**Kick-off: 1.5 kW servo motor with holding brake and absolute encoder**

Builders of packaging and assembly machines need a compact, low-inertia brushless servo motor for fast start-stop axes. Repair distributors will also stock it as a direct replacement. We plan 10,000 a year. It is a middle-priced product: cost counts, but a stopped line costs the buyer more.

**Ratings.** 1.5 kW at 5,000 rpm, 3.05 N m at stall and 7.91 N m peak, from a 460 V drive with a 650 V bus. It must run at full power continuously in 40 °C air, bolted to a metal plate about 300 mm square. Rotor inertia, brake included: at most 1.2 kg cm².

**Shaft loads.** 680 N across the middle of the shaft end at 1,000 rpm, 390 N at 5,000 rpm, and 130 N pushing on the tip.

**Holding.** With the 24 V supply off, it holds at least 4 N m and lets the shaft turn no more than 1 degree.

**Interfaces.** IEC FF100 flange: 80 mm j6 pilot, four 7 mm holes on a 100 mm circle. Shaft end 16 mm j6 by 40 mm, with a 5 mm key and an M5 thread. Existing cables end in slim bayonet plugs: two of shell 16 (coupling rings 30.2 mm) for power and feedback, one of shell 10 (21.6 mm) for the brake. The drive reads sine, cosine and RS-485 data, and has an overtemperature input.

**Room.** Motors stand side by side at 100 mm. Allow 210 mm behind the mounting face and 90 mm above the axis. Machine panels leave no space for cables behind or beside the motor. Mass: at most 5.5 kg.

**Environment and service.** Indoor dust, IP50. A later version with a sealed shaft should reuse the main parts. The encoder must be replaceable without disturbing the bearings.

**Making.** We machine, press, wind and assemble in-house. Regular suppliers cover castings, forgings, extrusions, mouldings, sintered parts, sheet metal, rubber, plating and magnets.

## Design

## What the ratings ask of the shaft and the air gap

1,500 W at 5,000 rpm (523.6 rad/s) is 2.86 N m, so the 3.05 N m at stall sets the continuous torque. The front bearing's middle lies 16 mm behind the mounting face and the rear one's 140.5 mm. A load of 680 N acts 20 mm ahead of the face:

- front bearing: 680 × 160.5 / 124.5 = 877 N
- rear bearing: 680 × 36 / 124.5 = 197 N

The front bearing therefore sits in the mounting flange, which takes the large force straight into the machine.

The rotor is 37.1 mm across and the stack 50.8 mm long. Stall torque needs an air-gap shear of 3.05 / (2π × 0.01855² × 0.0508) = 28 kPa. That is normal for strong magnets in an enclosed motor. Peak torque needs 72 kPa for short times.

## Fitting brake, encoder and plugs into the space

| Choice | Taken | Alternative | Why it loses |
|---|---|---|---|
| Frame | Extruded tube between two castings | One deep die-cast pot | 1° of draft over 137.6 mm is 2.4 mm a side; the wall behind the bolt channels is only 2.3 mm |
| Brake | Between stator and rear bearing | Behind the rear bearing | The bearing span shrinks by about 39 mm; the front load rises to 966 N and its life falls by a quarter |
| Receptacles | One row on top, facing the shaft | Two rows | Two 31 mm flanges on a seat 46 mm above the axis reach 108 mm; 90 is allowed |
| Winding | 12 slots, one coil a tooth | 24 slots, distributed | At a 38.1 mm bore the slot pitch is 5.0 mm, and a 2.6 mm needle mouth takes half of it |

The two large receptacles stand 31.3 mm apart, which leaves 1.1 mm between coupling rings. Their mouths are 126 mm behind the mounting face, so plugs and cables lie over the housing.

The housing's corners are channels for the mounting bolts. Their walls pass 42.3 mm from the axis and the bolts stand at 50 mm, which leaves 7.7 mm for a screw head of 5 mm radius.

## A rotor that stays light and together

Sixteen arc magnets, 3 mm thick, form eight poles in two rows. Twelve slots and eight poles cog every 15 degrees, so the rows are skewed by 7.5. The magnets sit on two identical sintered cores that lock face to face at that angle.

At 5,000 rpm the magnets' 102 g at a mean radius of 16.8 mm pull outward with 0.102 × 0.0168 × 523.6² = 470 N in all. The hoop force is 75 N, or 5 MPa in a 0.3 mm glass band. The band leaves 0.5 mm of air gap.

The shaft steps down rearward from a 26 mm collar, so cores, brake hub and rear bearing all go on from one end. Its highest nominal bending stress is where 17 mm meets the front journal: 680 × 25 N mm gives 35 MPa. Even a notch factor of 3 makes that only 105 MPa, against about 250 that C45 endures in rotating bending.

The front bearing is a 6204, the rear a 6202 that floats against a wave spring. Squeezed by 1.9 mm at 80 N/mm, the spring gives 152 N. Play and heat take 0.25 mm of that, which leaves 132 N, just above the 130 N push on the tip, before the spring's own tolerance.

## Keeping the winding below its switch

Eight poles at 5,000 rpm turn the flux at 333 Hz, so the stack needs silicon steel. I take a hundred 0.5 mm sheets of M400-50A. Sheet of 0.35 mm would run cooler but needs about 143 dearer pieces.

The stack is shrunk into the housing with 0.1 mm nominal interference, which also carries its heat away. Heat takes about 0.07 mm of that, more than the loosest fit's 0.024 mm. Resin and a dowel then hold the stack; alone, the dowel would carry 198 N at peak torque, or 28 MPa. Epoxy fills slots and end turns and carries the leads past the brake.

A 155 °C switch on the end turns feeds the drive's input. I estimate the winding at 131 °C on a black plate and 147 °C on a bare one, with up to 6 K more at the loosest shrink fit. That margin is thin, as bimetal switches may open 5 K early, and needs a heat run.

## A brake with a 0.2 mm gap

Six chrome-silicon springs press an armature and a splined friction disc against a fixed plate. Each gives 79,500 × 1⁴ × 6.5 / (8 × 5³ × 9) = 57 N. With 344 N, a friction of 0.28 and effective radii of 24.6 and 22.6 mm on the two faces, the brake holds 0.28 × 344 × 0.0472 = 4.5 N m. Hot springs should still give about 4.3.

Play is 0.14 mm at the splines (radius 15.7) and 0.10 mm at the armature's notches (radius 30.5): 0.5 + 0.2 = 0.7 degrees.

Spacer length less seat, disc and armature sets the gap: 10 − 2 − 4 − 3.8 = 0.2 mm. Tolerances of 0.01, 0.02, 0.02 and 0.01 mm allow 0.14 to 0.26 mm. I estimate that a hot coil at 21.6 V still releases at 0.29 mm.

## Pieces and how they are made

Ten thousand a year pays for dies and moulds.

| Pieces | Material | Process | What it asks of the shape |
|---|---|---|---|
| Housing | Aluminium 6063-T6 | Extruded, sawn, bored, tapped | One constant section with ribs for the screws |
| Front flange, rear casting, connector box | Aluminium A380 | Die-cast, machined | Draft, cored pockets; stock on seats |
| Box lid, encoder cover | Steel DC01, 1 mm | Blanked, pressed, painted | Raised or grooved panels |
| Laminations | M400-50A | Blanked, bonded | Rim notches for alignment and dowel |
| End insulators, link ring | PPS-GF40 | Moulded | Rim flat that sinks the gate |
| Phase, coil and star links | Copper, 0.5 mm | Stamped | Flat strips with eyes |
| Shaft | Steel C45 | Turned, milled, ground | Centres at both ends |
| Rotor cores, brake hub | Sintered steel | Pressed, bore ground | Details along the pressing direction |
| Balance rings | Stainless 303 | Turned | Plain ring |
| Brake body | Steel S235 | Turned, milled, plated | Coil groove and pockets open to the front |
| Armature, brake plate | Steel S235 | Blanked, ground | Flat |
| Brake spacers | 11SMnPb30 | Turned, ground | Length sets the gap |
| Friction disc | Bakelite friction compound | Moulded, faced | Drafted splines |
| Brake springs | Spring steel | Coiled, set hot | None |
| Torque arm | Stainless 301, 0.3 mm | Blanked | Slender beams |
| Four gaskets | NBR | Die-cut | Flat |

Bearings, encoder, magnets, slot papers, receptacles, inner plugs, seals and screws are bought. Rear bearing and encoder are ordered for about 120 °C.

## Wires between stator and box

Phase, brake and switch leads pass through a window in the rear casting, up into the box, and end in three latching plugs, each differently keyed or sized. The box can thus be wired and tested on the bench. The earth lead runs unbroken from its pin to a bare pad on the rear casting. The encoder's harness lies in a loop under the box floor, long enough to plug in while the box is held above its seat.

## Assembly from front to rear

1. Wind the stator, weld its links, shrink the housing over it and pot it.
2. Build and balance the rotor, press it into the front bearing, guide it into the stator and screw on the flange.
3. Slide the released brake onto its hub, then fit rear bearing, rear casting and encoder.
4. Plug in the encoder, screw down the box, join the other plugs and earth, and close lid and cover.

To change an encoder, remove the cover, open the box, part its three plugs and the earth lug, undo its four screws, and lift it to reach the encoder's plug. Then undo one central screw and two arm screws, and push the encoder off its taper with an M5 screw in its hollow shaft. The bearings stay put. The commutation offset must be stored again.

## Check against the brief

- **1.5 kW, 3.05 and 7.91 N m; continuous duty at 40 °C:** to be tested. The winding may come within 2 K of its switch, so 0.35 mm sheet or a closer shrink fit must cool it before release.
- **Inertia, 1.2 kg cm²:** estimated at 1.04; to be tested.
- **Shaft loads:** the radial loads are met, with 35 MPa in the shaft, or 105 at a sharp notch. The 130 N push is to be tested with a stronger wave spring, since the one drawn exceeds it by only 2 N when hot. With a 6204's rating of about 12.7 kN, radial load alone gives (12.7 / 0.877)³ = 3,000 million turns. Hot grease may end sooner; its life has to be worked out from its maker's data.
- **Holding, 4 N m:** 4.5 worked out, about 4.3 hot; to be tested after bedding in. Hot, it needs a friction of at least 0.26, which the compound's supplier must guarantee.
- **Play, 1 degree:** 0.7 at nominal sizes; to be tested, since tolerances and the hub key's clearance add to it. Limits for splines, notches and keyway must be set to keep the sum within 1.
- **Flange:** met. The 80 mm pilot is held to j6, from -0.007 to +0.012 mm, and four 7 mm holes lie on a 100 mm circle.
- **Shaft end:** met. It has a 5 mm key and an M5 thread, and is 16 mm across (j6, -0.003 to +0.008 mm) over all its 40 mm, because the 17 mm seal land starts at the mounting face. A land begun 3.5 mm ahead of that face would leave only 36.5 mm.
- **Cables and drive signals:** met for fit, with 1.1 mm between coupling rings, and for the kinds of signal; missed for voltage. Pin layout and data protocol must still be compared with the existing cables and drive. The power connectors are rated 600 V, and the bus carries 650 V. Receptacle and inner plug must be rated by their makers for a drive with that bus, whose pulses a long cable can nearly double at the motor, or give way to types that are and still fit the existing cables.
- **Room:** met. 186.2 mm behind the face, 79.9 mm above the axis, 89.4 mm wide.
- **Mass, 5.5 kg:** met on a budget of 4.6 kg.
- **IP50:** to be tested. O-rings and gaskets close the joints, but only the front bearing's own seal closes the shaft opening.
- **Sealed version:** met for room only. The front bore has 10 mm free for a 17 × 47 × 7 mm seal. Set 0.8 mm into the pilot, the seal ends where the journal starts, 5 mm behind the mounting face. The land has its full diameter from 0.5 mm behind that face, so the lip must lie at least 2.5 mm behind the seal's front. Whether it does has to be worked out from the seal's drawing.
- **Encoder service:** met. The bearings stay in place. The 1:10 taper can hold after its screw is out, so the encoder's hollow shaft is ordered with an M5 thread, whose 4.2 mm core lets the M4 screw pass. An M5 × 25 screw in it pushes on the motor shaft and so spares the bearings.
- **10,000 a year:** the processes suit it, but capacity isn't shown: 120,000 coils a year must be set against the winding machines' hours.
- **Price:** not costed; tools, bought parts and labour must be priced.

Two more weak points remain, the first an open hazard. The brake has only 0.29 − 0.26 = 0.03 mm of wear reserve between its widest new gap and hot release at low voltage. Beyond it the brake can drag, lose its lining and drop a load. Spacers 0.05 mm shorter would raise the reserve to 0.29 − 0.21 = 0.08 mm, but the narrowest gap would fall to 0.09 mm, and a trial must first show that the disc still runs free there. The model that follows still lacks a cure for this, power connectors rated for the bus, a cooler winding and a stronger wave spring; all four hold up its release. The rear casting's screw ears have about 1.4 mm beside each hole, so spigot and dowel must take the shear. Braking puts 4.5 / 0.0445 = 101 N on the dowel, or 14 MPa.

design.py (build123d, millimetres) builds the pieces and their assembly, and ends with product, the parts list, where each made piece names the folder of its shop programs. Its other words: bodies: what moves as one, the first standing still; joins: how the copies of a body hold; joints: a tree, each at 0 in the pose drawn; after: joints that move first; flexible: thin and springy; stops: copies that meet at the end of a range; springs: their two ends; cables: drawn only; order: each copy with the way it comes from, and how far; show: about six seconds of the product at work; stands: false if it is held, hung or bolted down; mounted: what a wall, door or bench holds; in_place: wound, tied or threaded where it sits; carries: the load of its use; yearly: how many are made in a year; spec: the ratings, loads, sizes and flows of such a product; drives: what moves each axis; tools: tool points with their payload; tolerances: datums, sizes and fits that matter, by piece. Part 1 of 3:

FILE: design.py
"""Low-inertia brushless servo motor, 1.5 kW at 5,000 rpm, with holding brake and absolute encoder."""
from functools import cache
from math import atan2, cos, dist, isclose, radians, sin, tan

from build123d import *


# Coaxial pieces are built along their own z, which points to the motor's rear; their y is up.
# Sizes that end in _X are distances behind the mounting face.

STOCK = 0.25  # left on the die castings for machining
LEAD_IN, CAST_FILLET = 0.5, 0.7
DRILL_POINT = 140
PITCH = {2.5: 0.45, 3: 0.5, 4: 0.7, 5: 0.8}
CLEARANCE = {2.5: 2.9, 3: 3.4, 4: 4.5}
SHEET = 1
THIN_GASKET, THICK_GASKET, SQUEEZED = 0.5, 1, 0.8  # gaskets are drawn down to 80% of their thickness

# Front flange: IEC 60072 FF100
FLANGE, FLANGE_T, FLANGE_CORNER = 89.4, 9.9, 6.5
AXIS_Z = FLANGE / 2
BOLT_CIRCLE, BOLT_D = 100, 7
PILOT_D, PILOT_H = 80, 2.8
POCKET_IN_R, POCKET_OUT_R, POCKET_FLOOR_X, SPOKE_W = 26.5, 36.8, 8, 9
PAD_R, PAD_ANGLE, PAD_D, PAD_DIMPLE_D, PAD_DIMPLE_H = 33.5, 13.5, 7.8, 5.8, 0.6
WEB_BACK_X, FRONT_HUB_R, FRONT_LIP_D, FRONT_LIP_T = 11.5, 28, 41, 2.5
SPOKE_CORE_R, SPOKE_CORE_W, SPOKE_CORE_ARC, SPOKE_CORE_X = 33.2, 5, 23, 1
RELIEF_IN_R, RELIEF_OUT_R, RELIEF_X, RIB_CORE_AT, RIB_CORE = 39.95, 41.9, 7.4, (-24.7, 39.6), (4.2, 3.3, 5)  # under the housing
NOTCH_FLOOR_X = 6.4
NOTCH = [(27.5, 47), (12.3, 47), (21.3, 35.8, 4), (27.5, 35.8, 4)]

# Housing
HOUSING, HOUSING_L = 88, 137.6
REAR_X = FLANGE_T + HOUSING_L
RIB_OUT, RIB_IN, SIDE_FLAT, CHANNEL_R = 27.7, 18.8, 10, 7.5
GROOVE_ROOT = (40.9, 15.6)
FRONT_BORE, STATOR_BORE = 79, 80  # the step between them is the stator's stop
TIE_OUT, TIE_ACROSS = 40, (RIB_OUT + RIB_IN) / 2
FRONT_TIES = [(TIE_ACROSS, TIE_OUT), (-TIE_OUT, TIE_ACROSS), (-TIE_ACROSS, -TIE_OUT), (TIE_OUT, -TIE_ACROSS)]
REAR_TIES = [(TIE_OUT, TIE_ACROSS), (-TIE_OUT, TIE_ACROSS), (-TIE_ACROSS, -TIE_OUT), (TIE_ACROSS, -TIE_OUT)]
TIE_RELIEF = 8  # the threads start this deep in the ribs, so that each screw stretches over 2.6 diameters or more and keeps its preload
TIE_TAP = (4, TIE_RELIEF + 11, TIE_RELIEF + 13.5)  # thread, its depth, depth of the tap drill
DOWEL_AT, DOWEL_D, DOWEL_L, DOWEL_IN = (-19, 40.2), 3, 8, 5.5  # clocks both castings
DOWEL_DRILLED, DOWEL_SOCKET = 6.5, (3.1, 2.8)
STATOR_PIN_X, STATOR_PIN_L = 80, 6  # a dowel, flush in the underside, clocks the stator and backs up its shrink fit
SPIGOT_L, SPIGOT_PLAY = 6, 0.03
CORD, CORD_GROOVE_W, CORD_GROOVE_H, CORD_LAND = 1.5, 2, 1.2, 2  # O-rings on the spigots

# Bearings (bore, outside, width, inner ring's shoulder) and DIN 471 / DIN 472 rings (groove, groove width, thickness)
FRONT_BEARING, FRONT_BEARING_X = (20, 47, 14, 28.6), 9  # 6204, behind the seat for a 17 x 47 x 7 lip seal, size
REAR_BEARING, REAR_BEARING_X = (15, 35, 11, 21.4), 135  # 6202
FRONT_SEAT_X = FRONT_BEARING_X + FRONT_BEARING[2]
SHAFT_RING, BORE_RING = (19, 1.3, 1.2), (49.5, 1.85, 1.75)
BORE_RING_X = FRONT_BEARING_X - BORE_RING[2]  # the preload holds this ring against the front wall of its groove
# Nested wave spring, 80 N/mm: 152 N as fitted; 132 N once the bearings' play (0.12) and 80 K of growth (0.13) are taken up
WAVE_D, WAVE_BORE, WAVE_T, WAVE_TURNS, WAVE_FREE, WAVE_ROOM = 34.4, 27.6, 0.3, 3, 3.9, 2
WAVE_SUNK = 0.15  # it is drawn this far into bearing and seat

# Stator: 12 slots
STACK_X, STACK_L, LAMINATIONS, LAMINATION_T = 36, 50.8, 100, 0.5
STACK_END_X = STACK_X + STACK_L
SLOTS, TOOTH_W, SHOE_BACK, SHOE_CORNER, SLOT_FLOOR, SLOT_MOUTH, SLOT_CORNER = 12, 6, 21.2, 0.25, 35.5, 2.6, 0.5
HALF_SLOT = 180 / SLOTS
SHRINK_FIT = 0.1  # 0.03 is left when the thermal switch opens, with the core at 125 C and the housing at 110 C
RIM_NOTCH, INSULATOR_NOTCH = (37.8, 3.1), (37.2, 4)  # floor and width, at top and bottom, for the stator's dowel
LINER_T, LINER_TIP_R, LINER_OVERHANG = 0.25, 19.4, 3  # the liner runs on round the shoes and down the slot's mouth
INSULATOR_D, INSULATOR_BORE, INSULATOR_BASE, INSULATOR_WALL, INSULATOR_H = 78.4, 40, 1.5, 1.5, 9.3
GATE_FLAT = 0.6  # a flat on the rims of end insulator and link ring sinks the gate, so that its scar clears the housing's bore
SADDLE_H, SADDLE_R, GUARD_W, GUARD_T, GUARD_H = 4, 0.9, 7.8, 1.1, 7.5
COIL_IN, COIL_OUT, TURNS, WIRE_D = SHOE_BACK + 2 * LINER_T, 33.9, 76, 0.63
PHASE_GAP = 1.8  # the winding needle's lane between two coils
COIL_START_R, COIL_END_R, WIRE_END_H = 32.8, 22.4, 11.6
FIRST_COIL_ANGLE, PHASES = 90, 3
RING_D, RING_BORE, RING_T, RING_FLOOR, RING_HOLE, RING_LUG_H = 79.4, 39.6, 2.5, 1.5, 1.2, 2  # carries the coils' links, each in its own groove
LINK_T, LINK_W, LINK_EYE, LINK_HOLE, LINK_PLAY = 0.5, 1.2, 2.9, 0.8, 0.15
LINK_H = INSULATOR_H + RING_FLOOR
LEAD_R, LEAD_SHIFT, PHASE_LEAD_D, SIGNAL_LEAD_D = 37.7, 15, 2.2, 1.2  # the phase leads rise half a slot beside their coils
POTTING_FRONT_H, POTTING_REAR_H, POTTING_BORE = 9.6, 13.6, 38.4
APRON_R, APRON_END_X, APRON_ANGLES = 35.8, 129.5, (39, 126)  # the resin runs on along the bore and carries the leads past the brake
SWITCH, SWITCH_WRAP, SWITCH_H, SWITCH_ANGLE = (2.6, 7, 5), 0.4, 3.5, 120  # thermal switch, on a coil at the star point
SWITCH_NOTCH, SWITCH_LEAD_R, SWITCH_LEAD_SPREAD = (35.4, 5), 36.2, 1.5  # its leads pass a notch in the link ring

# Rotor: 8 poles in two rows
POLES, MAGNET_T, MAGNET_L, MAGNET_ARC = 8, 3, 25.3, 39
CORE_D, CORE_BORE, CORE_L, CORE_FIT = 30.5, 24, STACK_L / 2, 0.04
CORE_RIB_W, CORE_RIB_H = 1.5, 1  # a rib between each two magnets
DOG_W, DOG_H, DOG_PLAY, DOG_DRAFT = 4, 1, 0.05, 10  # the two cores lock face to face, each by a dog in the other's notch
SKEW = 7.5  # half a cogging period between the rows
PUNCH_LAND = 0.2  # the flat at the foot of a sintered chamfer
BOND, BAND_T, AIR_GAP = 0.03, 0.3, 0.5
BALANCE_D, BALANCE_T, BALANCE_EDGE = CORE_D + 2 * MAGNET_T, 3, 0.3
CORE_SEAT_X, CORE_SEAT_END_X = STACK_X - BALANCE_T, STACK_END_X + BALANCE_T
ROTOR_D = CORE_D + 2 * (MAGNET_T + BAND_T)
TOOTH_TIP_R = ROTOR_D / 2 + AIR_GAP

# Spring-applied brake
BRAKE_D, BRAKE_BORE, BRAKE_L, BRAKE_BACK_X, BRAKE_GAP = 70, 22, 20.7, 134, 0.2
ARMATURE_T, ARMATURE_BORE, DISC_T, DISC_D, DISC_DRAFT, PLATE_T, PLATE_BORE = 3.8, 23, 4, 54, 0.6, 2.8, 44
DISC_COLLAR_D, DISC_COLLAR_H, DISC_RECESS_D, DISC_LEAD_IN = 42, 3, 35, 0.8  # the disc's splines lie in its collar, wholly on the hub
BRAKE_X = BRAKE_BACK_X - BRAKE_L
ARMATURE_X = BRAKE_X - BRAKE_GAP - ARMATURE_T
DISC_X = ARMATURE_X - DISC_T
PLATE_X = DISC_X - PLATE_T
BRAKE_COIL_IN_R, BRAKE_COIL_OUT_R, BRAKE_COIL_H, BRAKE_COIL_SUNK = 18.5, 26.5, 14, 0.5  # the armature bridges the poles on both sides of the coil
BRAKE_PITCH_R, BRAKE_PILOT_D, BRAKE_PILOT_H, BRAKE_PILOT_PLAY = 30.5, 41, 1.8, 0.05
SPACER_ANGLES, MOUNT_ANGLES, SPRING_ANGLES = (90, 210, 330), (30, 150, 270), range(0, 360, 60)
SPACER_SEAT_D, SPACER_SEAT_H, SPACER_D, SPACER_EDGE, ARMATURE_NOTCH_W = 6, 2, 5.95, 0.3, 6.05
SPACER_L = BRAKE_X + SPACER_SEAT_H - DISC_X
SPACER_TAP, MOUNT_TAP, COUNTERSINK_D = (3, 11.5, 13.5), (4, 10, 12.5), 6.8
SPRING_D, SPRING_WIRE, SPRING_COILS, SPRING_FREE, SPRING_FITTED = 6, 1, 9, 20.5, 14  # 6 x 57 N hold 4.5 N m at a friction of 0.28
SPRING_POCKET_D, SPRING_POCKET_H = 6.3, SPRING_FITTED - BRAKE_GAP
BRAKE_LEAD_R, BRAKE_LEAD_ANGLE, BRAKE_LEAD_D = 23.8, 70, 4
LEAD_WAY_R, LEAD_WAY_W, LEAD_WAY_H, LEAD_WAY_ANGLES = 34, 6, 5, (45, 125)  # the body's back edge is cut away where the stator's leads turn inward
HUB_X, HUB_L, HUB_BORE, HUB_KEY = 95.3, 12, 20, (6, 10, 3.5)  # DIN 6885 A: width, length, depth in the shaft
HUB_KEYWAY_TOP, HUB_LEAD_IN, HUB_POINT = 12.8, 1.2, 30
SPLINE_END_Z = HUB_X + HUB_L - HUB_LEAD_IN - DISC_X
SPLINES, SPLINE_ROOT_R, SPLINE_TIP_R, SPLINE_ROOT_W, SPLINE_TIP_W = 16, 14.7, 16.7, 3.6, 2.2
SPLINE_PLAY, SPLINE_CLEAR = 0.07, 0.15  # the disc's room at each flank, and at tips and roots

# Shaft
SHAFT_D, SHAFT_END_L, SHAFT_TAP, CENTRE_D, REAR_CENTRE_D = 16, 40, (5, 12.5, 16), 6, 4.8
KEY, KEY_X, KEY_ANGLE = (5, 25, 3), -24, -50  # DIN 6885 A, in a keyway that is open at the tip
TIP_CHAMFER = 0.8
SEAL_LAND_D, SEAL_LAND_X, JOURNAL_X = 17, 0, 5
COLLAR_D, HUB_SHOULDER_D, NECK_D, NECK_X, STUB_D = 26, 23, 19.4, 112, 12
JOURNAL_FIT, HUB_PLAY = 0.01, 0.02
TAPER_X, TAPER_L, TAPER_D, TAPER_TIP_D, ENCODER_TAP = 153, 10, 10, 9, (4, 10, 12.5)  # 1:10
SHAFT_BACK_X = TAPER_X + TAPER_L
SHAFT_GROOVES = (FRONT_BEARING_X - SHAFT_RING[1], HUB_X + HUB_L)

# Rear casting: half outlines, seat over wing over keel, at the joint face and at the cover
REAR_L, SEAT_H, EAR_T = 34, 45.5, 2.5
REAR_FRONT = [(18.5, -44, 2), (18.5, -38.8, 2), (32.5, -27.7, 3), (44, -27.7, 2), (44, 18.5, 2), (36, 18.5, 2.5), (36, SEAT_H + 0.8, 0.5)]
REAR_BACK = [(16, -42.5, 2), (17, -38, 2), (31, -26.5, 3), (42, -26.5, 2), (42, 17, 2), (34, 17, 2.5), (34, SEAT_H + 0.3, 0.5)]
EAR = [(30, 14), (43.7, 14), (43.7, 27.4, 3.5), (30, 27.4)]
FLUTE_W, FLUTE_AT, FLUTE_ROOTS = 8, 14, (42.7, 42.3)
CAVITY_R, CAVITY_FLOOR_R, WALL_T = 36.3, 35.3, 3.5
REAR_HUB_R, REAR_LIP_D, REAR_LIP_T, NOSE_H, BOSS_D, RIB_T = 22, 27, 3, 1.5, 9.5, 4
BRAKE_SEAT_Z, WALL_FRONT_Z = BRAKE_BACK_X - REAR_X, LEAD_IN - SPIGOT_L
WALL_BACK_Z = WALL_FRONT_Z + WALL_T
WING_CORE_AT, WING_CORE_D, WING_CORE_TIP_D, WING_CORE_H = (37.8, -21.8), 6.4, 4.7, 24.3
REAR_SEAT_Z = REAR_BEARING_X + REAR_BEARING[2] + WAVE_ROOM - REAR_X
SCALLOP_AT, SCALLOP_D, SCALLOP_TIP_D, SCALLOP_ANGLES = 33, 12, 10, (43, 17, -17, -27, -71)  # thin the wall at its corners
LEAD_WINDOW = (23, 35.1, 42)  # radii and half angle
WELL_FRONT, WELL_BACK, WELL_W, WELL_FLOOR, WELL_BOSS_D = 4, 29, 63.4, 24, 6.6  # way up into the box
COVER_SCREWS, COVER_TAP = [(28.6, 34), (-28.6, 34), (-38.4, -22.9), (38.4, -22.9)], (3, 7, 8)
WELL_X = REAR_X + (WELL_FRONT + WELL_BACK) / 2  # screws, land and lip are centred here, so the box also seats turned round
BOX_SCREWS, BOX_TAP = [(WELL_X + x, y) for x in (-11, 11) for y in (29, -29)], (3, 7, 8.4)
EARTH_R, EARTH_ANGLE, EARTH_Z, EARTH_PAD_W, EARTH_TAP = 30.5, -50, 9.5, 9.2, (4, 8, 10.5)  # bare pad beside the encoder
LUG_D, LUG_T, LUG_L, LUG_BARREL_H, LUG_HEADING, LOCK_WASHER_T = 8, 0.8, 14, 1.6, 50, 0.5

# Encoder and its cover
ARM_X, ARM_T, ARM_BORE, ARM_SCREW_R, ARM_PAD_W = 154, 0.3, 18, 30.5, 7.2
ARM_W, ARM_EYE, ARM_BEAM_L, ARM_BEAM_W, ARM_SLOT_W = 31, 7, 26, 1, 5
ENCODER_D, ENCODER_L, ENCODER_FOOT, ENCODER_SCREW_R, ENCODER_SHAFT_D = 50, 25.7, 1, 20, 14
ENCODER_X, ENCODER_SCREW_X = ARM_X + ARM_T, 175
ENCODER_JACK = 5  # thread in the encoder's hollow shaft: the M4 screw passes it, and an M5 screw pushes the encoder off its taper
ENCODER_ROOM, CODE_DISC_Z, ENCODER_BOARD_Z, BOARD_T = (13, 24.7), 14.5, 18, 1.6
SOCKET, SOCKET_Z, SOCKET_ANGLE, PLUG, PLUG_R = (8, 13, 7), 8.5, 110, (8, 11, 5), 25
COVER_X, COVER_TOP = REAR_X + REAR_L + SQUEEZED * THIN_GASKET, 39.6
COVER_CROWN = [(0, 3.8), (24, 3.8, 6), (32.5, -1.6, 2.5), (35.3, 0.5, 2.5), (90, 0.5)]  # middle of the sheet: dome, ring groove, rim

# Connector box, built upright from the foot of its front face
BOX_X, BOX_Z = 140, AXIS_Z + SEAT_H + SQUEEZED * THICK_GASKET
BOX_L, BOX_W, BOX_BACK_W, BOX_H, BOX_BROW, BOX_SLOPE, LID_STEP = 44, 88, 74.4, 33.2, 6, 30, 0.8
BOX_WALL, BOX_FRONT_WALL, BOX_FLOOR = 2.5, 7.6, 3
BROW_SLOT, BROW_SLOT_AT, BROW_SLOT_H = (19, 2), (3.3, 19), 2
BROW_CORNER, SKIRT_H, SKIRT_STEP = 2.2, 2.6, 0.25  # the die's parting line runs round the box at the top of the skirt
BOX_LIP_H, BOX_LIP_PLAY, FLOOR_WINDOW = 1.5, 0.3, (13, 35, 14.5, 24)  # one window a side: power and brake, feedback
LAND_L, LAND_W, LAND_H, LAND_PLAY = 27.4, 63.6, SQUEEZED * THICK_GASKET, 0.3  # bare land that bears on the seat inside the gasket
LID = [(0.3, 43.4, 3), (43.8, 37, 5)]
LID_SCREW, LID_TAP, LID_BOSS = (21.5, 36.7), (3, 6, 7.5), (17.5, 28, 33.4)
LID_RIM, LID_RISE, LID_RAMP, LID_SCALLOP_R = 3.3, 1.2, 30, 3.8

# Square-flange bayonet receptacles, shells 16 and 10, of a slim series: the cables' coupling rings are 30.2 and 21.6 across at most
SHELLS = {16: dict(barrel=25.4, root=27, back=22, flange=31, screws=24.6), 10: dict(barrel=15, root=16.6, back=13, flange=24, screws=18.3)}
BRAKE_Y, POWER_Y, FEEDBACK_Y, RECEPTACLE_H = 31.2, 3.3, -28, 16.7
RECEPTACLES = [(10, BRAKE_Y), (16, POWER_Y), (16, FEEDBACK_Y)]
BARREL_L, BARREL_WALL, ROOT_H, SHELL_BACK_L, SHELL_PLAY, CONTACT_BACK = 14, 1.4, 1, 8, 0.2, 9
STUD_D, STUD_H, STUD_BACK, STUD_ANGLES = 2, 1.1, 3, (30, 150, 270)
KEYWAY_ANGLES = (90, 345, 310, 235, 195)
SHELL_FLANGE_T, SHELL_TAP = 1.5, (2.5, 4.6, 5.8)  # the tapped holes are blind
SHELL_FLANGE_X = -SQUEEZED * THICK_GASKET - SHELL_FLANGE_T
POWER_CONTACT, SIGNAL_CONTACT, BRAKE_CONTACT = (2.4, 11.5), (1, 7.8), (1.6, 12)  # diameter, reach ahead of the box
POWER_PINS = [(-4, 4), (4, 4), (-4, -4), (4, -4)]
BRAKE_PINS = [(0, 3), (0, -3)]

# Latching plugs on the motor's leads; their sockets clip into the floor of the box, each with its own key
SOCKETS = {"Power": dict(poles=3, pitch=4.14, length=18, key=-4.1, at=(21, 0), way=1),
           "Brake": dict(poles=2, pitch=2.5, length=10, key=-2, at=(32.2, 9.5), way=1),
           "Thermal": dict(poles=2, pitch=2.5, length=10, key=2, at=(32.2, -9.5), way=-1)}
SOCKET_WALL, PLUG_OUT, PLUG_KEY, LATCH_W, LATCH_T, LATCH_AT, CATCH = 1, 4, 0.5, 2.4, 0.7, 2.5, 0.4
PEG_HOLE, PEG_D, PEG_BARB, PEG_SLIT = 3, 2.9, 0.35, 1


def polar(r, angle):
    return r * cos(radians(angle)), r * sin(radians(angle))


def turned_by(point, angle):
    """A corner (x, y, and its radius if it has one), turned about the origin."""
    x, y, *radius = point
    c, s = polar(1, angle)
    return (x * c - y * s, x * s + y * c, *radius)


FEEDBACK_PINS = [(0, 0), *(polar(4, a) for a in range(0, 360, 60)), *(polar(7.7, a) for a in range(15, 360, 30))]
SHELL_SCREWS = [(y + i * SHELLS[size]["screws"] / 2, RECEPTACLE_H + j * SHELLS[size]["screws"] / 2) for size, y in RECEPTACLES for i in (1, -1) for j in (1, -1)]
PEGS = [(x, y + side * socket["length"] / 4) for socket in SOCKETS.values() for x, y in [socket["at"]] for side in (1, -1)]
LID_PLANE = Plane((BOX_BROW, 0, BOX_H), x_dir=(cos(radians(BOX_SLOPE)), 0, -sin(radians(BOX_SLOPE))), z_dir=(sin(radians(BOX_SLOPE)), 0, cos(radians(BOX_SLOPE)))).offset(-LID_STEP)
FLIP = Rot(180, 0, 0)


# ---------------------------------------------------------------- sketches and hole shapes

def both_sides(half):
    return [*half, *((-x, *rest) for x, *rest in reversed(half))]


def outline(corners, plane=Plane.XY):
    """A face through corners (x, y) or (x, y, radius)."""
    points = [tuple(c[:2]) for c in corners]
    if sum(a[0] * b[1] - a[1] * b[0] for a, b in zip(points, points[1:] + points[:1])) < 0:
        points.reverse()
    with BuildSketch(plane) as sketch:
        Polygon(*points, align=None)
        for radius in sorted({c[2] for c in corners if len(c) > 2}):
            rounded = [c[:2] for c in corners if c[2:] == (radius,)]
            fillet([v for v in sketch.vertices() if any(dist((v.X, v.Y), c) < 1e-6 for c in rounded)], radius)
    return sketch.sketch


def drafted(sketch, plane, amount, angle):
    """A sketch with curved sides, extruded from a plane with draft."""
    with BuildPart() as prism:
        with BuildSketch(plane):
            add(sketch)
        extrude(amount=amount)
        draft(prism.faces().filter_by(Plane.XY, reverse=True), plane, angle)
    return prism.part


def section(corners):
    """Half section (r, z) of a round piece."""
    return outline(corners, Plane.XZ)


def rectangle(x0, x1, y0, y1, radius):
    return [(x0, y0, radius), (x1, y0, radius), (x1, y1, radius), (x0, y1, radius)]


def bush(bore, outside, length, edge=0):
    """Half section of a plain ring, its four edges chamfered by edge."""
    r, R = bore / 2, outside / 2
    if not edge:
        return section([(r, 0), (R, 0), (R, length), (r, length)])
    return section([(r + edge, 0), (R - edge, 0), (R, edge), (R, length - edge), (R - edge, length), (r + edge, length), (r, length - edge), (r, edge)])


def point_length(d):
    return d / 2 / tan(radians(DRILL_POINT / 2))


def drilled(d, depth):
    """A blind hole, down from z = 0."""
    with BuildPart() as hole:
        revolve(section([(0, 0), (d / 2, 0), (d / 2, -depth), (0, -depth - point_length(d))]), Axis.Z)
    return hole.part


def tapped(d, thread, depth):
    """A blind tapped hole, down from z = 0."""
    core = d - PITCH[d]
    with BuildPart() as hole:
        revolve(section([(0, 0), (d / 2, 0), (d / 2, -thread), (core / 2, -thread), (core / 2, -depth), (0, -depth - point_length(core))]), Axis.Z)
    return hole.part


def core_pin(root_d, tip_d, length):
    """A tapered pin of a casting die, up from z = 0, its tip rounded."""
    with BuildPart() as pin:
        revolve(section([(0, 0), (root_d / 2, 0), (tip_d / 2, length, CAST_FILLET), (0, length)]), Axis.Z)
    return pin.part


def cast_boss(foot_d, top_d, height):
    """A tapered boss, up from z = 0, with a fillet round its foot."""
    skirt = foot_d / 2 + 2 * CAST_FILLET
    with BuildPart() as boss:
        revolve(section([(0, -1), (skirt, -1), (skirt, 0), (foot_d / 2, 0, CAST_FILLET), (top_d / 2, height), (0, height)]), Axis.Z)
        split(bisect_by=Plane.XY)
    return boss.part


def spigot(bore, root, way):
    """A spigot's outline with its O-ring groove, from the joint face to its tip."""
    r, floor = (bore - SPIGOT_PLAY) / 2, bore / 2 - CORD_GROOVE_H
    far = CORD_LAND + CORD_GROOVE_W
    steps = [(r, 0), (r, CORD_LAND), (floor, CORD_LAND), (floor, far), (r, far), (r, SPIGOT_L - LEAD_IN), (r - LEAD_IN, SPIGOT_L)]
    return [(radius, root + way * z) for radius, z in steps]


# ---------------------------------------------------------------- frame

PADS = [polar(PAD_R, spoke + side * PAD_ANGLE) for spoke in range(45, 360, 90) for side in (1, -1)]


def flange_pocket():
    """One of the four pockets between pilot ring, hub, spokes and ejector pads."""
    with BuildSketch() as gaps:
        Circle(POCKET_OUT_R)
        Circle(POCKET_IN_R, mode=Mode.SUBTRACT)
        for angle in (45, -45):
            Rectangle(PILOT_D, SPOKE_W, rotation=angle, mode=Mode.SUBTRACT)
        with Locations(*PADS):
            Circle(PAD_D / 2, mode=Mode.SUBTRACT)
    top = gaps.sketch.faces().sort_by(SortBy.AREA)[-4:].sort_by(Axis.Y)[-1]
    with BuildPart() as pocket:
        add(drafted(top.fillet_2d(1.4, top.vertices()), Plane.XY.offset(-PILOT_H - STOCK), POCKET_FLOOR_X + PILOT_H + STOCK, 3))
        fillet(pocket.faces().sort_by(Axis.Z)[-1].edges(), 0.6)
    return pocket.part


def flange_cores():
    """Spokes and the rim under the housing are cored out from behind"""
    with BuildSketch() as kidney:
        SlotArc(Edge.make_circle(SPOKE_CORE_R, start_angle=-SPOKE_CORE_ARC / 2, end_angle=SPOKE_CORE_ARC / 2), SPOKE_CORE_W)
    with BuildPart() as cores:
        core = drafted(kidney.sketch, -Plane.XY.offset(WEB_BACK_X + 1), WEB_BACK_X + 1 - SPOKE_CORE_X, 3)
        with PolarLocations(0, 4, 45):
            add(core)
        fillet(cores.edges().group_by(Axis.Z)[0], CAST_FILLET)
        revolve(section([(RELIEF_IN_R, FLANGE_T + STOCK), (RELIEF_OUT_R, FLANGE_T + STOCK), (RELIEF_OUT_R - 0.2, RELIEF_X, 0.6), (RELIEF_IN_R + 0.2, RELIEF_X, 0.6)]), Axis.Z)
        with Locations(*[Pos(*turned_by(RIB_CORE_AT, angle), FLANGE_T + STOCK) * FLIP for angle in range(0, 360, 90)]):
            add(core_pin(*RIB_CORE))
    return cores.part


@cache
def flange_casting():
    front, back, hub_end = -PILOT_H - STOCK, FLANGE_T + STOCK, FRONT_SEAT_X + FRONT_LIP_T
    bore, lip, register, tip = FRONT_BEARING[1] / 2, FRONT_LIP_D / 2, FRONT_BORE / 2, back + SPIGOT_L
    with BuildPart() as casting:
        with BuildSketch(Plane.XY.offset(back)):
            RectangleRounded(FLANGE, FLANGE, FLANGE_CORNER)
        extrude(amount=-back - STOCK, taper=1.5)
        # pilot, spigot and bearing hub
        revolve(section([(0, front), (PILOT_D / 2 + 0.3, front), (PILOT_D / 2 + 0.5, 0), (RELIEF_IN_R, back), (register + 0.22, tip), (register - 3.3, tip),
                         (register - 3.7, WEB_BACK_X, 1), (FRONT_HUB_R, WEB_BACK_X, 0.8), (FRONT_HUB_R - 0.6, hub_end, 1), (0, hub_end)]), Axis.Z)
        revolve(section([(0, front), (bore - 0.25, front), (bore - 0.85, FRONT_SEAT_X - STOCK, 0.8), (lip - 0.3, FRONT_SEAT_X - STOCK), (lip - 0.6, hub_end), (0, hub_end)]),
                Axis.Z, mode=Mode.SUBTRACT)
        with PolarLocations(0, 4):
            add(flange_pocket(), mode=Mode.SUBTRACT)
        with BuildSketch(Plane.XY.offset(front)):
            with Locations(*PADS):
                Circle(PAD_DIMPLE_D / 2)
        extrude(amount=PAD_DIMPLE_H + STOCK, taper=5, mode=Mode.SUBTRACT)
        # a screw notch beside each corner
        for angle in range(0, 360, 90):
            extrude(outline([turned_by(c, angle) for c in NOTCH], Plane.XY.offset(-STOCK)), amount=NOTCH_FLOOR_X + STOCK, taper=3, mode=Mode.SUBTRACT)
        with BuildSketch(Plane.XY.offset(-STOCK)):
            with PolarLocations(BOLT_CIRCLE / 2, 4, 45):
                Circle(BOLT_D / 2 - 0.25)
        extrude(amount=back + STOCK, taper=3, mode=Mode.SUBTRACT)
        add(flange_cores(), mode=Mode.SUBTRACT)
    return casting.part


def make_front_flange():
    bore, lip, groove, beyond = FRONT_BEARING[1] / 2, FRONT_LIP_D / 2, BORE_RING[0] / 2, FRONT_SEAT_X + 2 * FRONT_LIP_T
    groove_back = BORE_RING_X + BORE_RING[1]
    with BuildPart() as flange:
        add(flange_casting())
        # turned: pilot, both faces, spigot, bearing bore and ring groove
        revolve(section([(bore + LEAD_IN, -PILOT_H), (PILOT_D / 2 - LEAD_IN, -PILOT_H), (PILOT_D / 2, LEAD_IN - PILOT_H), (PILOT_D / 2, 0), (FLANGE, 0), (FLANGE, FLANGE_T),
                         *spigot(FRONT_BORE, FLANGE_T, 1), (SPOKE_CORE_R, FLANGE_T + SPIGOT_L), (SPOKE_CORE_R, beyond), (lip, beyond), (lip, FRONT_SEAT_X), (bore, FRONT_SEAT_X),
                         (bore, groove_back), (groove, groove_back), (groove, BORE_RING_X), (bore, BORE_RING_X), (bore, LEAD_IN - PILOT_H)]), Axis.Z, mode=Mode.INTERSECT)
        with PolarLocations(BOLT_CIRCLE / 2, 4, 45):
            Hole(BOLT_D / 2)
        with Locations(*FRONT_TIES):
            Hole(CLEARANCE[4] / 2)
        with Locations((*DOWEL_AT, FLANGE_T)):
            add(drilled(*DOWEL_SOCKET), mode=Mode.SUBTRACT)
    return flange.part


def housing_profile():
    """Flat top and bottom, a channel for the mounting bolt at each corner, two ribs and two vee grooves a side."""
    side = HOUSING / 2
    quarter = [(side, SIDE_FLAT, 2), (*GROOVE_ROOT, 1.5), (side, RIB_IN, 1), (side, RIB_OUT, 1), (RIB_OUT, RIB_OUT, CHANNEL_R), (RIB_OUT, side, 1.5)]
    return both_sides([*((x, -y, r) for x, y, r in reversed(quarter)), *quarter])


def make_housing():
    front, back, stop = FRONT_BORE / 2, STATOR_BORE / 2, STACK_X - FLANGE_T
    with BuildPart() as housing:
        extrude(outline(housing_profile()), amount=HOUSING_L)
        revolve(section([(0, 0), (front + LEAD_IN, 0), (front, 2 * LEAD_IN), (front, stop), (back, stop), (back, HOUSING_L - 2 * LEAD_IN), (back + LEAD_IN, HOUSING_L), (0, HOUSING_L)]),
                Axis.Z, mode=Mode.SUBTRACT)
        with Locations(*[Pos(x, y, 0) * FLIP for x, y in FRONT_TIES], *[Pos(x, y, HOUSING_L) for x, y in REAR_TIES]):
            add(tapped(*TIE_TAP), mode=Mode.SUBTRACT)
            add(drilled(CLEARANCE[4], TIE_RELIEF), mode=Mode.SUBTRACT)
        with Locations(Pos(*DOWEL_AT, 0) * FLIP, Pos(*DOWEL_AT, HOUSING_L)):
            add(drilled(DOWEL_D, DOWEL_DRILLED), mode=Mode.SUBTRACT)
        with Locations(Pos(0, -HOUSING / 2, STATOR_PIN_X - FLANGE_T) * Rot(90, 0, 0)):
            Hole(DOWEL_D / 2, STATOR_PIN_L)
    return housing.part


def encoder_cavity():
    with BuildPart() as cavity:
        revolve(section([(0, REAR_SEAT_Z + REAR_LIP_T), (REAR_HUB_R - 1, REAR_SEAT_Z + REAR_LIP_T, 1), (REAR_HUB_R - 0.6, WALL_BACK_Z, 1), (CAVITY_FLOOR_R, WALL_BACK_Z, CAST_FILLET),
                         (CAVITY_R, REAR_L + STOCK), (0, REAR_L + STOCK)]), Axis.Z)
        with Locations(*[Pos(x, y, REAR_L + STOCK) * FLIP for x, y in both_sides([polar(SCALLOP_AT, angle) for angle in SCALLOP_ANGLES])]):
            add(core_pin(SCALLOP_D, SCALLOP_TIP_D, REAR_L + STOCK - WALL_BACK_Z))
        # two pads for the torque arm, and one for the earth lug
        for r, angle, width, top in ((ARM_SCREW_R, 0, ARM_PAD_W, ARM_X - REAR_X), (ARM_SCREW_R, 180, ARM_PAD_W, ARM_X - REAR_X), (EARTH_R, EARTH_ANGLE, EARTH_PAD_W, EARTH_Z)):
            pad = [turned_by(corner, angle) for corner in rectangle(r - width / 2, CAVITY_R + 6, -width / 2, width / 2, 3)]
            extrude(outline(pad, Plane.XY.offset(WALL_BACK_Z)), amount=top - WALL_BACK_Z, taper=3, mode=Mode.SUBTRACT)
    return cavity.part


def lead_well():
    """The opening in the seat, with a boss for each box screw; a slide forms it."""
    plane = Plane((0, SEAT_H + 1, 0), x_dir=(1, 0, 0), z_dir=(0, -1, 0))
    (first, y), (second, _) = BOX_SCREWS[0], BOX_SCREWS[2]
    first, second, boss, wall = first - REAR_X, second - REAR_X, WELL_BOSS_D / 2, WELL_W / 2
    half = [(y - boss, WELL_FRONT, 1), (y - boss, first + boss, 3), (wall, first + boss, 2), (wall, second - boss, 2), (y - boss, second - boss, 3), (y - boss, WELL_BACK, 1)]
    with BuildPart() as well:
        extrude(outline(both_sides(half), plane), amount=SEAT_H + 1 - WELL_FLOOR, taper=2)
    return well.part


def lead_window():
    inner, outer, half_angle = LEAD_WINDOW
    with BuildSketch(Plane.XY.offset(WALL_FRONT_Z)) as window:
        Circle(outer + 0.2)
        Circle(inner, mode=Mode.SUBTRACT)
        Polygon((0, 0), polar(2 * outer, 90 - half_angle), polar(2 * outer, 90 + half_angle), align=None, mode=Mode.INTERSECT)
        fillet(window.vertices(), 2)
    return window.sketch


@cache
def rear_casting():
    back, tip, seat, nose = REAR_L + STOCK, -SPIGOT_L - STOCK, BRAKE_SEAT_Z - STOCK, BRAKE_SEAT_Z - NOSE_H - STOCK
    bore, lip, register = REAR_BEARING[1] / 2, REAR_LIP_D / 2, STATOR_BORE / 2
    ends = Plane.XY.offset(-STOCK), Plane.XY.offset(back)
    with BuildPart() as casting:
        loft([outline(both_sides(half), plane) for half, plane in zip((REAR_FRONT, REAR_BACK), ends)], ruled=True)
        # screw ears beside the seat and the keel
        for side in (1, -1):
            extrude(outline([(side * x, y, *r) for x, y, *r in EAR], ends[0]), amount=EAR_T + STOCK, taper=3)
            extrude(outline([(side * y, -x, *r) for x, y, *r in EAR], ends[0]), amount=EAR_T + STOCK, taper=3)
        # the housing's grooves run out along the wings
        for i, j in ((1, 1), (1, -1), (-1, 1), (-1, -1)):
            loft([outline([(i * root, j * FLUTE_AT), (i * (root + 2), j * (FLUTE_AT - 0.75 * FLUTE_W)), (i * (root + 2), j * (FLUTE_AT + 0.5 * FLUTE_W))], plane)
                  for root, plane in zip(FLUTE_ROOTS, ends)], ruled=True, mode=Mode.SUBTRACT)
        # spigot, wall and bearing hub
        revolve(section([(0, nose), (BRAKE_PILOT_D / 2 + 0.3, nose), (BRAKE_PILOT_D / 2 + 0.5, seat), (REAR_HUB_R, seat), (REAR_HUB_R + 0.4, WALL_FRONT_Z, 0.55), (register - 3, WALL_FRONT_Z), (register - 2.5, tip),
                         (register + 0.3, tip), (register + 0.6, 0), (0, 0)]), Axis.Z)
        # three ribbed bosses carry the brake
        with Locations(*[Pos(x, y, WALL_FRONT_Z) * FLIP for x, y in on_pitch(MOUNT_ANGLES)]):
            add(cast_boss(BOSS_D, BOSS_D - 0.9, WALL_FRONT_Z - seat))
        with BuildSketch(Plane.XY.offset(WALL_FRONT_Z)):
            with PolarLocations((BRAKE_PITCH_R + bore) / 2, 3, MOUNT_ANGLES[0]):
                Rectangle(BRAKE_PITCH_R - bore, RIB_T)
        extrude(amount=seat - WALL_FRONT_Z, taper=3)
        add(encoder_cavity(), mode=Mode.SUBTRACT)
        revolve(section([(0, nose), (bore - 0.25, nose), (bore - 0.8, REAR_SEAT_Z - STOCK, 0.8), (lip - 0.3, REAR_SEAT_Z - STOCK), (lip - 0.6, REAR_SEAT_Z + REAR_LIP_T), (0, REAR_SEAT_Z + REAR_LIP_T)]),
                Axis.Z, mode=Mode.SUBTRACT)
        extrude(lead_window(), amount=WALL_T, taper=3, mode=Mode.SUBTRACT)
        add(lead_well(), mode=Mode.SUBTRACT)
        with Locations(*both_sides([(*WING_CORE_AT, -STOCK)])):
            add(core_pin(WING_CORE_D, WING_CORE_TIP_D, WING_CORE_H), mode=Mode.SUBTRACT)
    return casting.part


def make_rear_casting():
    bore, lip, pilot, nose = REAR_BEARING[1] / 2, REAR_LIP_D / 2, (BRAKE_PILOT_D - BRAKE_PILOT_PLAY) / 2, BRAKE_SEAT_Z - NOSE_H
    clear = BRAKE_PITCH_R + BOSS_D / 2 + 1
    with BuildPart() as rear:
        add(rear_casting())
        # turned: joint face, spigot, brake seat and pilot, bearing bore
        revolve(section([(lip, REAR_L), (FLANGE, REAR_L), (FLANGE, 0), *spigot(STATOR_BORE, 0, -1), (clear, -SPIGOT_L), (clear, BRAKE_SEAT_Z), (pilot, BRAKE_SEAT_Z), (pilot, nose + LEAD_IN),
                         (pilot - LEAD_IN, nose), (bore + LEAD_IN, nose), (bore, nose + LEAD_IN), (bore, REAR_SEAT_Z), (lip, REAR_SEAT_Z)]), Axis.Z, mode=Mode.INTERSECT)
        split(bisect_by=Plane.XZ.offset(-SEAT_H))
        with Locations(*[(x, y, EAR_T) for x, y in REAR_TIES]):
            Hole(CLEARANCE[4] / 2, EAR_T)
        with Locations(*[(*polar(BRAKE_PITCH_R, a), WALL_BACK_Z) for a in MOUNT_ANGLES]):
            Hole(CLEARANCE[4] / 2, WALL_BACK_Z - BRAKE_SEAT_Z)
        with Locations(Pos(*DOWEL_AT, 0) * FLIP):
            add(drilled(*DOWEL_SOCKET), mode=Mode.SUBTRACT)
        with Locations(*[(x, y, REAR_L) for x, y in COVER_SCREWS]):
            add(tapped(*COVER_TAP), mode=Mode.SUBTRACT)
        with Locations(*[(side * ARM_SCREW_R, 0, ARM_X - REAR_X) for side in (1, -1)]):
            Hole(1.5, ARM_X - REAR_X - WALL_FRONT_Z)  # M3
        with Locations((*polar(EARTH_R, EARTH_ANGLE), EARTH_Z)):
            add(tapped(*EARTH_TAP), mode=Mode.SUBTRACT)
        with Locations(*[Pos(y, SEAT_H, x - REAR_X) * Rot(-90, 0, 0) for x, y in BOX_SCREWS]):
            add(tapped(*BOX_TAP), mode=Mode.SUBTRACT)
    return rear.part


# ---------------------------------------------------------------- encoder cover

def cover_outline():
    return both_sides([*REAR_BACK[:-1], (REAR_BACK[-1][0], COVER_TOP, 2)])


def sheet_face(middle, lift):
    """The face that lies lift above the middle line of a pressed sheet."""
    slopes = [atan2(b[1] - a[1], b[0] - a[0]) for a, b in zip(middle, middle[1:])]
    corners = []
    for (r, z, *radius), before, after in zip(middle, [0, *slopes], [*slopes, 0]):
        mitre, reach = (before + after) / 2, lift / cos((after - before) / 2)
        corners.append((r - reach * sin(mitre), z + reach * cos(mitre), *(bend + (lift if after < before else -lift) for bend in radius)))
    return corners


def cover_pressing():
    """The cover before it is trimmed and pierced."""
    with BuildPart() as pressing:
        revolve(section(sheet_face(COVER_CROWN, SHEET / 2) + sheet_face(COVER_CROWN, -SHEET / 2)[::-1]), Axis.Z)
    return pressing.part


def make_encoder_cover():
    with BuildPart() as cover:
        add(cover_pressing())
        extrude(outline(cover_outline()), amount=10, both=True, mode=Mode.INTERSECT)
        with Locations(*COVER_SCREWS):
            Hole(CLEARANCE[3] / 2)
    return cover.part


def make_cover_gasket():
    with BuildPart() as gasket:
        extrude(outline(cover_outline()), amount=THIN_GASKET)
        Hole(CAVITY_R)
        with Locations(*COVER_SCREWS):
            Hole(CLEARANCE[3] / 2)
    return gasket.part


# ---------------------------------------------------------------- connector box

def mirrored(half):
    return [*half, *((x, -y, *r) for x, y, *r in reversed(half))]


def box_side(x):
    """Half the box's width, x behind its front face."""
    return (BOX_W + (BOX_BACK_W - BOX_W) * (x - BOX_BROW) / (BOX_L - BOX_BROW)) / 2


def box_room():
    start, end, boss = LID_BOSS
    wall, back = BOX_WALL + 0.3, BOX_L - BOX_WALL + 0.3
    half = [(BOX_FRONT_WALL, BOX_W / 2 - 6.5, 1.5), (BOX_FRONT_WALL + 4, box_side(BOX_FRONT_WALL + 4) - wall, 1.5), (start, box_side(start) - wall, 1.5), (start, boss, 2),
            (end, boss, 2), (end, box_side(end) - wall, 1.5), (back, box_side(back) - wall, 3)]
    with BuildPart() as room:
        extrude(outline(mirrored(half), Plane.XY.offset(BOX_H + 1)), amount=BOX_FLOOR - BOX_H - 1, taper=1.5)
        fillet(room.edges().group_by(Axis.Z)[0], 0.55)
    return room.part


def receptacle_cores():
    """The three cored openings in the front wall."""
    with BuildPart() as cores:
        for size, y in RECEPTACLES:
            with BuildSketch(Plane.YZ.offset(-1)):
                with Locations((y, RECEPTACLE_H)):
                    Circle(SHELLS[size]["back"] / 2 - 0.25)
            extrude(amount=BOX_FRONT_WALL + 3, taper=3)
    return cores.part


def box_plan(inset=0):
    return mirrored([(-0.7, BOX_W / 2 - inset, 1.2), (BOX_BROW, BOX_W / 2 - inset, 6), (BOX_L - inset, BOX_BACK_W / 2 - inset, 5)])


def floor_windows():
    front, back, inner, outer = FLOOR_WINDOW
    with BuildPart() as windows:
        for side in (1, -1):
            extrude(outline(rectangle(front, back, side * inner, side * outer, 1.5), Plane.XY.offset(BOX_FLOOR)), amount=-BOX_FLOOR - BOX_LIP_H, taper=4)
    return windows.part


@cache
def box_casting():
    middle, lip, lip_side = WELL_X - BOX_X, (WELL_BACK - WELL_FRONT) / 2 - BOX_LIP_PLAY, BOX_SCREWS[0][1] - WELL_BOSS_D / 2 - BOX_LIP_PLAY
    with BuildPart() as casting:
        extrude(outline(box_plan(), Plane.XY.offset(SKIRT_H)), amount=BOX_H - SKIRT_H, taper=0.7)
        extrude(outline(box_plan(SKIRT_STEP), Plane.XY.offset(SKIRT_H)), amount=-SKIRT_H, taper=3)
        split(bisect_by=LID_PLANE.offset(LID_STEP), keep=Keep.BOTTOM)
        # the brow's ends are rounded
        extrude(outline(both_sides([(BOX_W, -BOX_H), (BOX_W / 2 - 0.1, BOX_H - 2 * BROW_CORNER), (BOX_W / 2 - 0.1, BOX_H + 0.1, BROW_CORNER)]), Plane.YZ), amount=BOX_W, both=True, mode=Mode.INTERSECT)
        # under the floor a land bears on the seat, and a lip locates the box in the well
        extrude(outline(rectangle(middle - LAND_L / 2, middle + LAND_L / 2, -LAND_W / 2, LAND_W / 2, 2.5)), amount=-LAND_H, taper=10)
        extrude(outline(rectangle(middle - lip, middle + lip, -lip_side, lip_side, 2.5), Plane.XY.offset(-LAND_H)), amount=LAND_H - BOX_LIP_H, taper=10)
        add(box_room(), mode=Mode.SUBTRACT)
        add(floor_windows(), mode=Mode.SUBTRACT)
        add(receptacle_cores(), mode=Mode.SUBTRACT)
        with BuildSketch(Plane.XY.offset(BOX_H)):
            with Locations(*mirrored([BROW_SLOT_AT])):
                SlotOverall(*BROW_SLOT, rotation=90)
        extrude(amount=-BROW_SLOT_H, taper=5, mode=Mode.SUBTRACT)
    return casting.part

def make_connector_box():
    with BuildPart() as box:
        add(box_casting())
        split(bisect_by=Plane.YZ)
        # the lid lies sunk behind the brow
        with Locations(LID_PLANE):
            Box(BOX_W, 2 * BOX_W, BOX_H, align=(Align.MIN, Align.CENTER, Align.MIN), mode=Mode.SUBTRACT)
        for size, y in RECEPTACLES:
            with BuildSketch(Plane.YZ):
                with Locations((y, RECEPTACLE_H)):
                    Circle(SHELLS[size]["back"] / 2)
            extrude(amount=SHELL_BACK_L + 1, mode=Mode.SUBTRACT)
        with Locations(*[Pos(0, y, z) * Rot(0, -90, 0) for y, z in SHELL_SCREWS]):
            add(tapped(*SHELL_TAP), mode=Mode.SUBTRACT)
        with Locations(*[LID_PLANE.location * Pos(x, y) for x, y in mirrored([LID_SCREW])]):
            add(tapped(*LID_TAP), mode=Mode.SUBTRACT)
        with Locations(*[(x - BOX_X, y, BOX_FLOOR) for x, y in BOX_SCREWS]):
            Hole(CLEARANCE[3] / 2, BOX_FLOOR + LAND_H)
        with Locations(*[(x, y, BOX_FLOOR) for x, y in PEGS]):
            Hole(PEG_HOLE / 2, BOX_FLOOR + BOX_LIP_H)
    return box.part


def lid_panel(inset):
    """The foot of the lid's raised panel, drawn in round the two screws."""
    with BuildSketch() as panel:
        add(outline(mirrored([corner[:2] for corner in LID])))
        offset(amount=-LID_RIM - inset, kind=Kind.INTERSECTION)
        with Locations(*mirrored([LID_SCREW])):
            Circle(LID_SCALLOP_R + inset, mode=Mode.SUBTRACT)
        corners = [v for edge in panel.edges().filter_by(GeomType.LINE) for v in edge.vertices()]
        fillet(list(set(corners)), 3.5 - inset)
    return panel.sketch


def lid_pressing():
    """The lid before it is trimmed and pierced."""
    with BuildPart() as pressing:
        with Locations((LID_SCREW[0], 0, SHEET / 2)):
            Box(2 * BOX_W, 2 * BOX_W, SHEET)
        add(drafted(lid_panel(0), Plane.XY.offset(SHEET), LID_RISE, 90 - LID_RAMP))
        add(drafted(lid_panel(SHEET * tan(radians(LID_RAMP / 2))), Plane.XY, LID_RISE, 90 - LID_RAMP), mode=Mode.SUBTRACT)
    return pressing.part


def make_box_lid():
    with BuildPart() as lid:
        add(lid_pressing())
        extrude(outline(mirrored(LID)), amount=10, both=True, mode=Mode.INTERSECT)
        with Locations(*mirrored([LID_SCREW])):
            Hole(CLEARANCE[3] / 2)
    return lid.part


def lid_gasket_window():
    (top, wide, _), (foot, narrow, _) = LID
    x, y = LID_SCREW
    return mirrored([(top + 3.2, wide - 4, 1), (x - 4, y + 0.7, 1), (x - 3, y - 5, 2), (x + 3, y - 5, 2), (x + 6, y - 0.6, 1), (foot - 3.2, narrow - 3, 2)])


def make_lid_gasket():
    with BuildPart() as gasket:
        extrude(outline(mirrored(LID)), amount=THIN_GASKET)
        extrude(outline(lid_gasket_window()), amount=THIN_GASKET, mode=Mode.SUBTRACT)
        with Locations(*mirrored([LID_SCREW])):
            Hole(CLEARANCE[3] / 2)
    return gasket.part


def make_seat_gasket():
    """A frame round the land of the box, from the rear casting's joint face."""
    middle, length, width = WELL_X - REAR_X, LAND_L / 2 + LAND_PLAY, LAND_W / 2 + LAND_PLAY
    with BuildPart() as gasket:
        extrude(outline(mirrored([(0, REAR_FRONT[-1][0], 1), (REAR_L, REAR_BACK[-1][0], 1)])), amount=THICK_GASKET)
        extrude(outline(rectangle(middle - length, middle + length, -width, width, 2.8)), amount=THICK_GASKET, mode=Mode.SUBTRACT)
    return gasket.part


def receptacle_gasket_outline():
    large, small = SHELLS[16]["flange"] / 2, SHELLS[10]["flange"] / 2
    return mirrored([(FEEDBACK_Y - large, large, 2), (POWER_Y + large, large, 2), (POWER_Y + large, small, 1), (BRAKE_Y + small, small, 2)])


def make_receptacle_gasket():
    with BuildPart() as gasket:
        extrude(outline(receptacle_gasket_outline()), amount=THICK_GASKET)
        for size, y in RECEPTACLES:
            with Locations((y, 0)):
                Hole(SHELLS[size]["back"] / 2)
        with Locations(*[(y, z - RECEPTACLE_H) for y, z in SHELL_SCREWS]):
            Hole(1.5)
    return gasket.part


# ---------------------------------------------------------------- stator

def slot_wall(start, inset=0):
    """One side of the slot that lies along +x, inset from the steel: up the mouth from start, under the shoe, along the tooth to the yoke."""
    c, s = polar(1, HALF_SLOT)
    mouth, shoe, side, bend = SLOT_MOUTH / 2 - inset, SHOE_BACK + inset, TOOTH_W / 2 + inset, SLOT_CORNER - inset
    along_tooth = [(shoe, side, bend), ((SLOT_FLOOR - inset - side * s) / c, side, bend)]
    return [(start, -mouth), ((shoe - mouth * s) / c, -mouth, SHOE_CORNER + inset), *(turned_by(corner, -HALF_SLOT) for corner in along_tooth)]


def slot_outline():
    return mirrored(slot_wall(TOOTH_TIP_R - 1))


def rim_notches(floor, width):
    return [rectangle(-width / 2, width / 2, side * floor, side * (floor + 3), 0.5) for side in (1, -1)]


def toothed_ring(outside, bore):
    with BuildSketch() as ring:
        Circle(outside / 2)
        Circle(bore / 2, mode=Mode.SUBTRACT)
        slot = outline(slot_outline())
        with PolarLocations(0, SLOTS, HALF_SLOT):
            add(slot, mode=Mode.SUBTRACT)
    return ring.sketch


def make_stator_lamination():
    with BuildPart() as lamination:
        extrude(toothed_ring(STATOR_BORE + SHRINK_FIT, 2 * TOOTH_TIP_R), amount=LAMINATION_T)
        for notch in rim_notches(*RIM_NOTCH):
            extrude(outline(notch), amount=LAMINATION_T, mode=Mode.SUBTRACT)
    return lamination.part


def gated_disc(d):
    """A disc with the gate's flat on +x."""
    with BuildSketch() as disc:
        Circle(d / 2)
        split(bisect_by=Plane.YZ.offset(d / 2 - GATE_FLAT), keep=Keep.BOTTOM)
    return disc.sketch


@cache
def make_end_insulator():
    rim, base, height = gated_disc(INSULATOR_D), Plane.XY.offset(INSULATOR_BASE), INSULATOR_H - INSULATOR_BASE
    with BuildPart() as room:
        add(drafted(gated_disc(INSULATOR_D - 2 * INSULATOR_WALL), base, height, -1))
        fillet(room.edges().group_by(Axis.Z)[0], 0.4)
    with BuildPart() as insulator:
        extrude(toothed_ring(INSULATOR_D, INSULATOR_BORE) & rim, amount=INSULATOR_BASE)
        add(drafted(rim, base, height, 1))
        add(room.part, mode=Mode.SUBTRACT)
        for notch in rim_notches(*INSULATOR_NOTCH):
            extrude(outline(notch), amount=INSULATOR_H, taper=-1, mode=Mode.SUBTRACT)
        for angle in range(0, 360, 360 // SLOTS):
            # a saddle lifts the wire over the liners' ends, a guard keeps it out of the bore
            across = Plane((*polar(SHOE_BACK + 0.5, angle), 0), x_dir=(*polar(1, angle + 90), 0), z_dir=(*polar(1, angle), 0))
            extrude(outline(both_sides([(TOOTH_W / 2, INSULATOR_BASE), (TOOTH_W / 2, SADDLE_H, SADDLE_R)]), across.offset(-1)), amount=COIL_OUT - SHOE_BACK + 0.5)
        with BuildSketch(Plane.XY.offset(INSULATOR_BASE)):
            with PolarLocations(SHOE_BACK - GUARD_T / 2, SLOTS):
                Rectangle(GUARD_T, GUARD_W)
        extrude(amount=GUARD_H - INSULATOR_BASE, taper=1)
    return insulator.part


def make_slot_liner():
    with BuildPart() as liner:
        extrude(outline(mirrored(slot_wall(LINER_TIP_R)) + mirrored(slot_wall(LINER_TIP_R, LINER_T))[::-1]), amount=STACK_L + 2 * LINER_OVERHANG)
    return liner.part


def make_slot_wedge():
    """Paper folded to a T: its feet close the mouth between liner and coils, its stem parts the two phases."""
    c, s = polar(1, HALF_SLOT)
    toe = [turned_by((SHOE_BACK + k * LINER_T, TOOTH_W / 2 + SLOT_CORNER), -HALF_SLOT) for k in (1, 2)]
    half = [*toe, ((COIL_IN - LINER_T * s) / c, -LINER_T), (SLOT_FLOOR - LINER_T, -LINER_T)]
    with BuildPart() as wedge:
        extrude(outline([((SHOE_BACK + LINER_T) / c, 0), *mirrored(half)]), amount=STACK_L + 2 * LINER_OVERHANG)
    return wedge.part


def make_stator_coil():
    """Needle-wound round the tooth on +x; both wire ends rise through the link ring."""
    width, length = TOOTH_W + 2 * LINER_T, STACK_L + 2 * SADDLE_H
    with BuildPart() as coil:
        for r in (COIL_IN, COIL_OUT):
            build = r * tan(radians(HALF_SLOT)) - (PHASE_GAP + width) / 2
            with BuildSketch(Plane.YZ.offset(r)):
                RectangleRounded(width + 2 * build, length + 2 * build, SADDLE_R + build)
        loft(ruled=True)
        with BuildSketch(Plane.YZ):
            RectangleRounded(width, length, SADDLE_R)
        extrude(amount=SLOT_FLOOR, mode=Mode.SUBTRACT)
        with BuildSketch(Plane.XY.offset(length / 2 + 1)):
            with Locations((COIL_START_R, 0), (COIL_END_R, 0)):
                Circle(WIRE_D / 2)
        extrude(amount=WIRE_END_H - SADDLE_H - 1)
    return coil.part


# Each phase enters at the start of one of the first three coils, runs from its end to the start of the third after it, and so on to the star point.
COIL_PITCH = 360 / SLOTS
COIL_ANGLES = [FIRST_COIL_ANGLE - k * COIL_PITCH for k in range(SLOTS)]
MIDDLE_R, LINK_SPAN = (COIL_START_R + COIL_END_R) / 2, PHASES * COIL_PITCH
PHASE_LINK = dict(arc=[(COIL_START_R, 0), (LEAD_R - 2, LEAD_SHIFT / 2), (LEAD_R, LEAD_SHIFT)], eyes=[0], angles=COIL_ANGLES[:PHASES])
COIL_LINK = dict(arc=[(COIL_END_R, 0), (MIDDLE_R, -LINK_SPAN / 2), (COIL_START_R, -LINK_SPAN)], eyes=[0, 2], angles=COIL_ANGLES[:-PHASES])
STAR_LINK = dict(arc=[(COIL_END_R, -k * COIL_PITCH) for k in range(PHASES)], eyes=[0, 1, 2], angles=[COIL_ANGLES[-PHASES]])
PHASE_ANGLES = [angle + LEAD_SHIFT for angle in PHASE_LINK["angles"]]
SWITCH_LEAD_ANGLES = (SWITCH_ANGLE - SWITCH_LEAD_SPREAD, SWITCH_ANGLE + SWITCH_LEAD_SPREAD)


def link_outline(link, play=0):
    points = [polar(*point) for point in link["arc"]]
    eyes = [points[k] for k in link["eyes"]]
    with BuildSketch() as strip:
        SlotArc(Edge.make_three_point_arc(*points), LINK_W + 2 * play)
        with Locations(*eyes):
            Circle(LINK_EYE / 2 + play)
        necks = [v for v in strip.vertices() if any(isclose(dist((v.X, v.Y), eye), LINK_EYE / 2 + play, abs_tol=1e-4) for eye in eyes)
                 and isclose(Edge.make_three_point_arc(*points).distance_to(v), LINK_W / 2 + play, abs_tol=1e-4)]
        fillet(necks, LINK_T - play)
    return strip.sketch


def link_beds(play, height):
    """All thirteen links in their places, without their holes."""
    with BuildPart() as beds:
        for link in (PHASE_LINK, COIL_LINK, STAR_LINK):
            strip = link_outline(link, play)
            with BuildSketch():
                with Locations(*[Rot(0, 0, angle) for angle in link["angles"]]):
                    add(strip)
            extrude(amount=height)
    return beds.part
